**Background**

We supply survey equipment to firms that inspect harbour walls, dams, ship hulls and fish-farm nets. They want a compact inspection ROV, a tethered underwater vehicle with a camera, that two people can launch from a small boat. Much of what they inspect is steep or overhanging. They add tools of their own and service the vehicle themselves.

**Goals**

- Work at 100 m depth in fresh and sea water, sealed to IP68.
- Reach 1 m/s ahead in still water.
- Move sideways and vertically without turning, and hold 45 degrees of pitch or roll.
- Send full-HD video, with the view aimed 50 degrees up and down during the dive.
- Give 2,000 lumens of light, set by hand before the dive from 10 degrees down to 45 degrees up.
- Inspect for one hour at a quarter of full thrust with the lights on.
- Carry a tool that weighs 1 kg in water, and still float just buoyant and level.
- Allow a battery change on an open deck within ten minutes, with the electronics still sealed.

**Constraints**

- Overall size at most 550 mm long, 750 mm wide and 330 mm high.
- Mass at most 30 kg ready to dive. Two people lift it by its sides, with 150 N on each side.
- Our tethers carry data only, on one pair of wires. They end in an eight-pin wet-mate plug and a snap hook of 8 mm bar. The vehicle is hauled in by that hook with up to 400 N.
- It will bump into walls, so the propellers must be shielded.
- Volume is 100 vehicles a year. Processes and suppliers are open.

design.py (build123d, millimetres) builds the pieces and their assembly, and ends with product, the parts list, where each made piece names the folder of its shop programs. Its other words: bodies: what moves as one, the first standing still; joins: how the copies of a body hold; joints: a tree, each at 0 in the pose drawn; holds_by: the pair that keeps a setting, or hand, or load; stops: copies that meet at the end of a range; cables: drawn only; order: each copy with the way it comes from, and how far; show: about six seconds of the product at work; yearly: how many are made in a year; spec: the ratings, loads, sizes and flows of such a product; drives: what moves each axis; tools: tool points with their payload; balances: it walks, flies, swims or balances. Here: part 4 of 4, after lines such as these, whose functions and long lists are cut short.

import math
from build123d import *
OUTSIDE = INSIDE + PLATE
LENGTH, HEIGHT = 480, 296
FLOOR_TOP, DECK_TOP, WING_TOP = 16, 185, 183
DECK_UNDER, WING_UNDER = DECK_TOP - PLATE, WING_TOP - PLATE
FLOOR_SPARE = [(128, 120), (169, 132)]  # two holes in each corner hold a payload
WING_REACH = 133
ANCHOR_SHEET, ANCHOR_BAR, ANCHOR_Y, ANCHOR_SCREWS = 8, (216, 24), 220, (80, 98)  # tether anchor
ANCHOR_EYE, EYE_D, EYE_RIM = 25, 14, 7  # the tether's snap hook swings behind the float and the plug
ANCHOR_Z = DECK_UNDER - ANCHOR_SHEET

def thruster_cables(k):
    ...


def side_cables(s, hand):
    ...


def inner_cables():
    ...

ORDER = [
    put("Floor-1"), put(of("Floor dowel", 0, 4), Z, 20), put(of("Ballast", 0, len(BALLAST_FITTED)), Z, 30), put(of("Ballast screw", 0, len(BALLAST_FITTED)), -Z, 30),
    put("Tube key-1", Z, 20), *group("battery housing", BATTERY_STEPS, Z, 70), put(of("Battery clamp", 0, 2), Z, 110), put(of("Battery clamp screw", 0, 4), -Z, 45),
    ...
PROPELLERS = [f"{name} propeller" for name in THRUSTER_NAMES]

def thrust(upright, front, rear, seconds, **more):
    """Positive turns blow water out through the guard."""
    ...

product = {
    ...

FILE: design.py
    "drives": [
        *[{"joint": name, "by": [f"Stator-{k + 1}", f"Rotor-{k + 1}"], "rated": 0.38, "peak": 1.0, "speed": 2500 * 6} for k, name in enumerate(PROPELLERS)],
        {"joint": "camera tilt", "by": ["Servo case-1", "Servo output-1"], "rated": 0.06, "peak": 0.18, "speed": 60},
    ],
    "tools": [{"on": "Floor-1", "at": [FLOOR_SPARE[0][0], -FLOOR_SPARE[0][1], FLOOR_TOP], "payload_kg": 1}],  # in exchange for ballast
    "balances": True,  # it swims: 24.4 kg with its cables displace 24.8 litres, and the centre of buoyancy lies 53 mm over that of gravity
    # Supply. 22.2 V, 50 A at rated thrust and 130 A for a start of all eight: the pack, through its 80 A slow fuse and cut-off, its socket, two 6 mm2 cores and the power board.
    #   The controller reads the power board's shunt, counts the charge used, and ramps the throttles so that the mean stays under 70 A.
    #   The sealed switch works the cut-off, and so stops every drive; the drivers also stop within a second when their pulses cease.
    #   Eight motors, 6 A each and 16 A in a start, no brakes or encoders: a 30 A driver each, set to 16 A and fed through a 20 A blade fuse, three 1 mm2 phases in a 6 mm cable.
    #   What braking feeds back is clamped at 36 V or less, and everything on the rail bears 40 V.
    #   Control board, 2 A, tether modem, 0.1 A, and a tool, 2 A through the blanked port: a plug and a blade fuse each on the power board.
    #   Two lamps, 0.45 A each: switched on the control board, each through a 1 A fuse in a holder; a driver in each lamp gives its LED 0.7 A.
    # Charge, 25.2 V, 5 A: through the socket in the battery cap to the pack's protection board, which keeps that socket dead while no charger is on it.
    # 5 V, 3 A: the control board's converter, for the video computer, its USB camera, the tilt servo and the gate driver of the lamps' switches.
    # 3.3 V, 0.1 A: the control board's regulator, for its controller, inertial sensor and compass, the depth sensor and the leak probe.
    # The tether carries data only, and plugs into the rear cap; its snap hook on the anchor takes the pull.
    # Leads end in keyed plugs, bullet connectors, ring lugs or ferrules, and are drawn only up to their sockets
    "cables": [*[cable for k in range(8) for cable in thruster_cables(k)], *side_cables(1, "port"), *side_cables(-1, "starboard"), *inner_cables()],
    "order": ORDER,
    "show": [
        thrust((3, 3, 3, 3), (0, 0), (0, 0), 1.2),  # dive
        {"light": True, "seconds": 0.4},
        thrust((4, 4, 4, 4), (-4, -4), (4, 4), 1.4, **{"camera tilt": -45}),  # run ahead, looking down
        thrust((5, 5, 5, 5), (-6, -2), (6, 2), 1.4, **{"camera tilt": 55, "port lamp tilt": 35, "starboard lamp tilt": 35}),  # turn, looking up a wall
        thrust((6, 6, 6, 6), (-4, -4), (8, 0), 1.0, **{"camera tilt": 20}),  # slide along it
        thrust((3, 3, 3, 3), (-4, -4), (8, 0), 1.0, **{"camera tilt": 0, "port lamp tilt": 0, "starboard lamp tilt": 0}),  # surface
    ],
    "spec": {
        "size": [2 * (OUTSIDE + WING_REACH), None, HEIGHT],
        "grams": 21000,
        "volts": 22.2, "ip": 68,
        "loads": [{"on": "Tether anchor-1", "newtons": 400, "way": [0, 1, 0], "at": [0, ANCHOR_Y + ANCHOR_EYE + EYE_D / 2, ANCHOR_Z + ANCHOR_SHEET / 2]},  # hauled in by its tether
                  {"on": "Wing-1", "newtons": 150, "way": [0, 0, 1], "at": [OUTSIDE + WING_REACH - 7, 0, WING_UNDER]}],  # lifted by both wings
    },
}
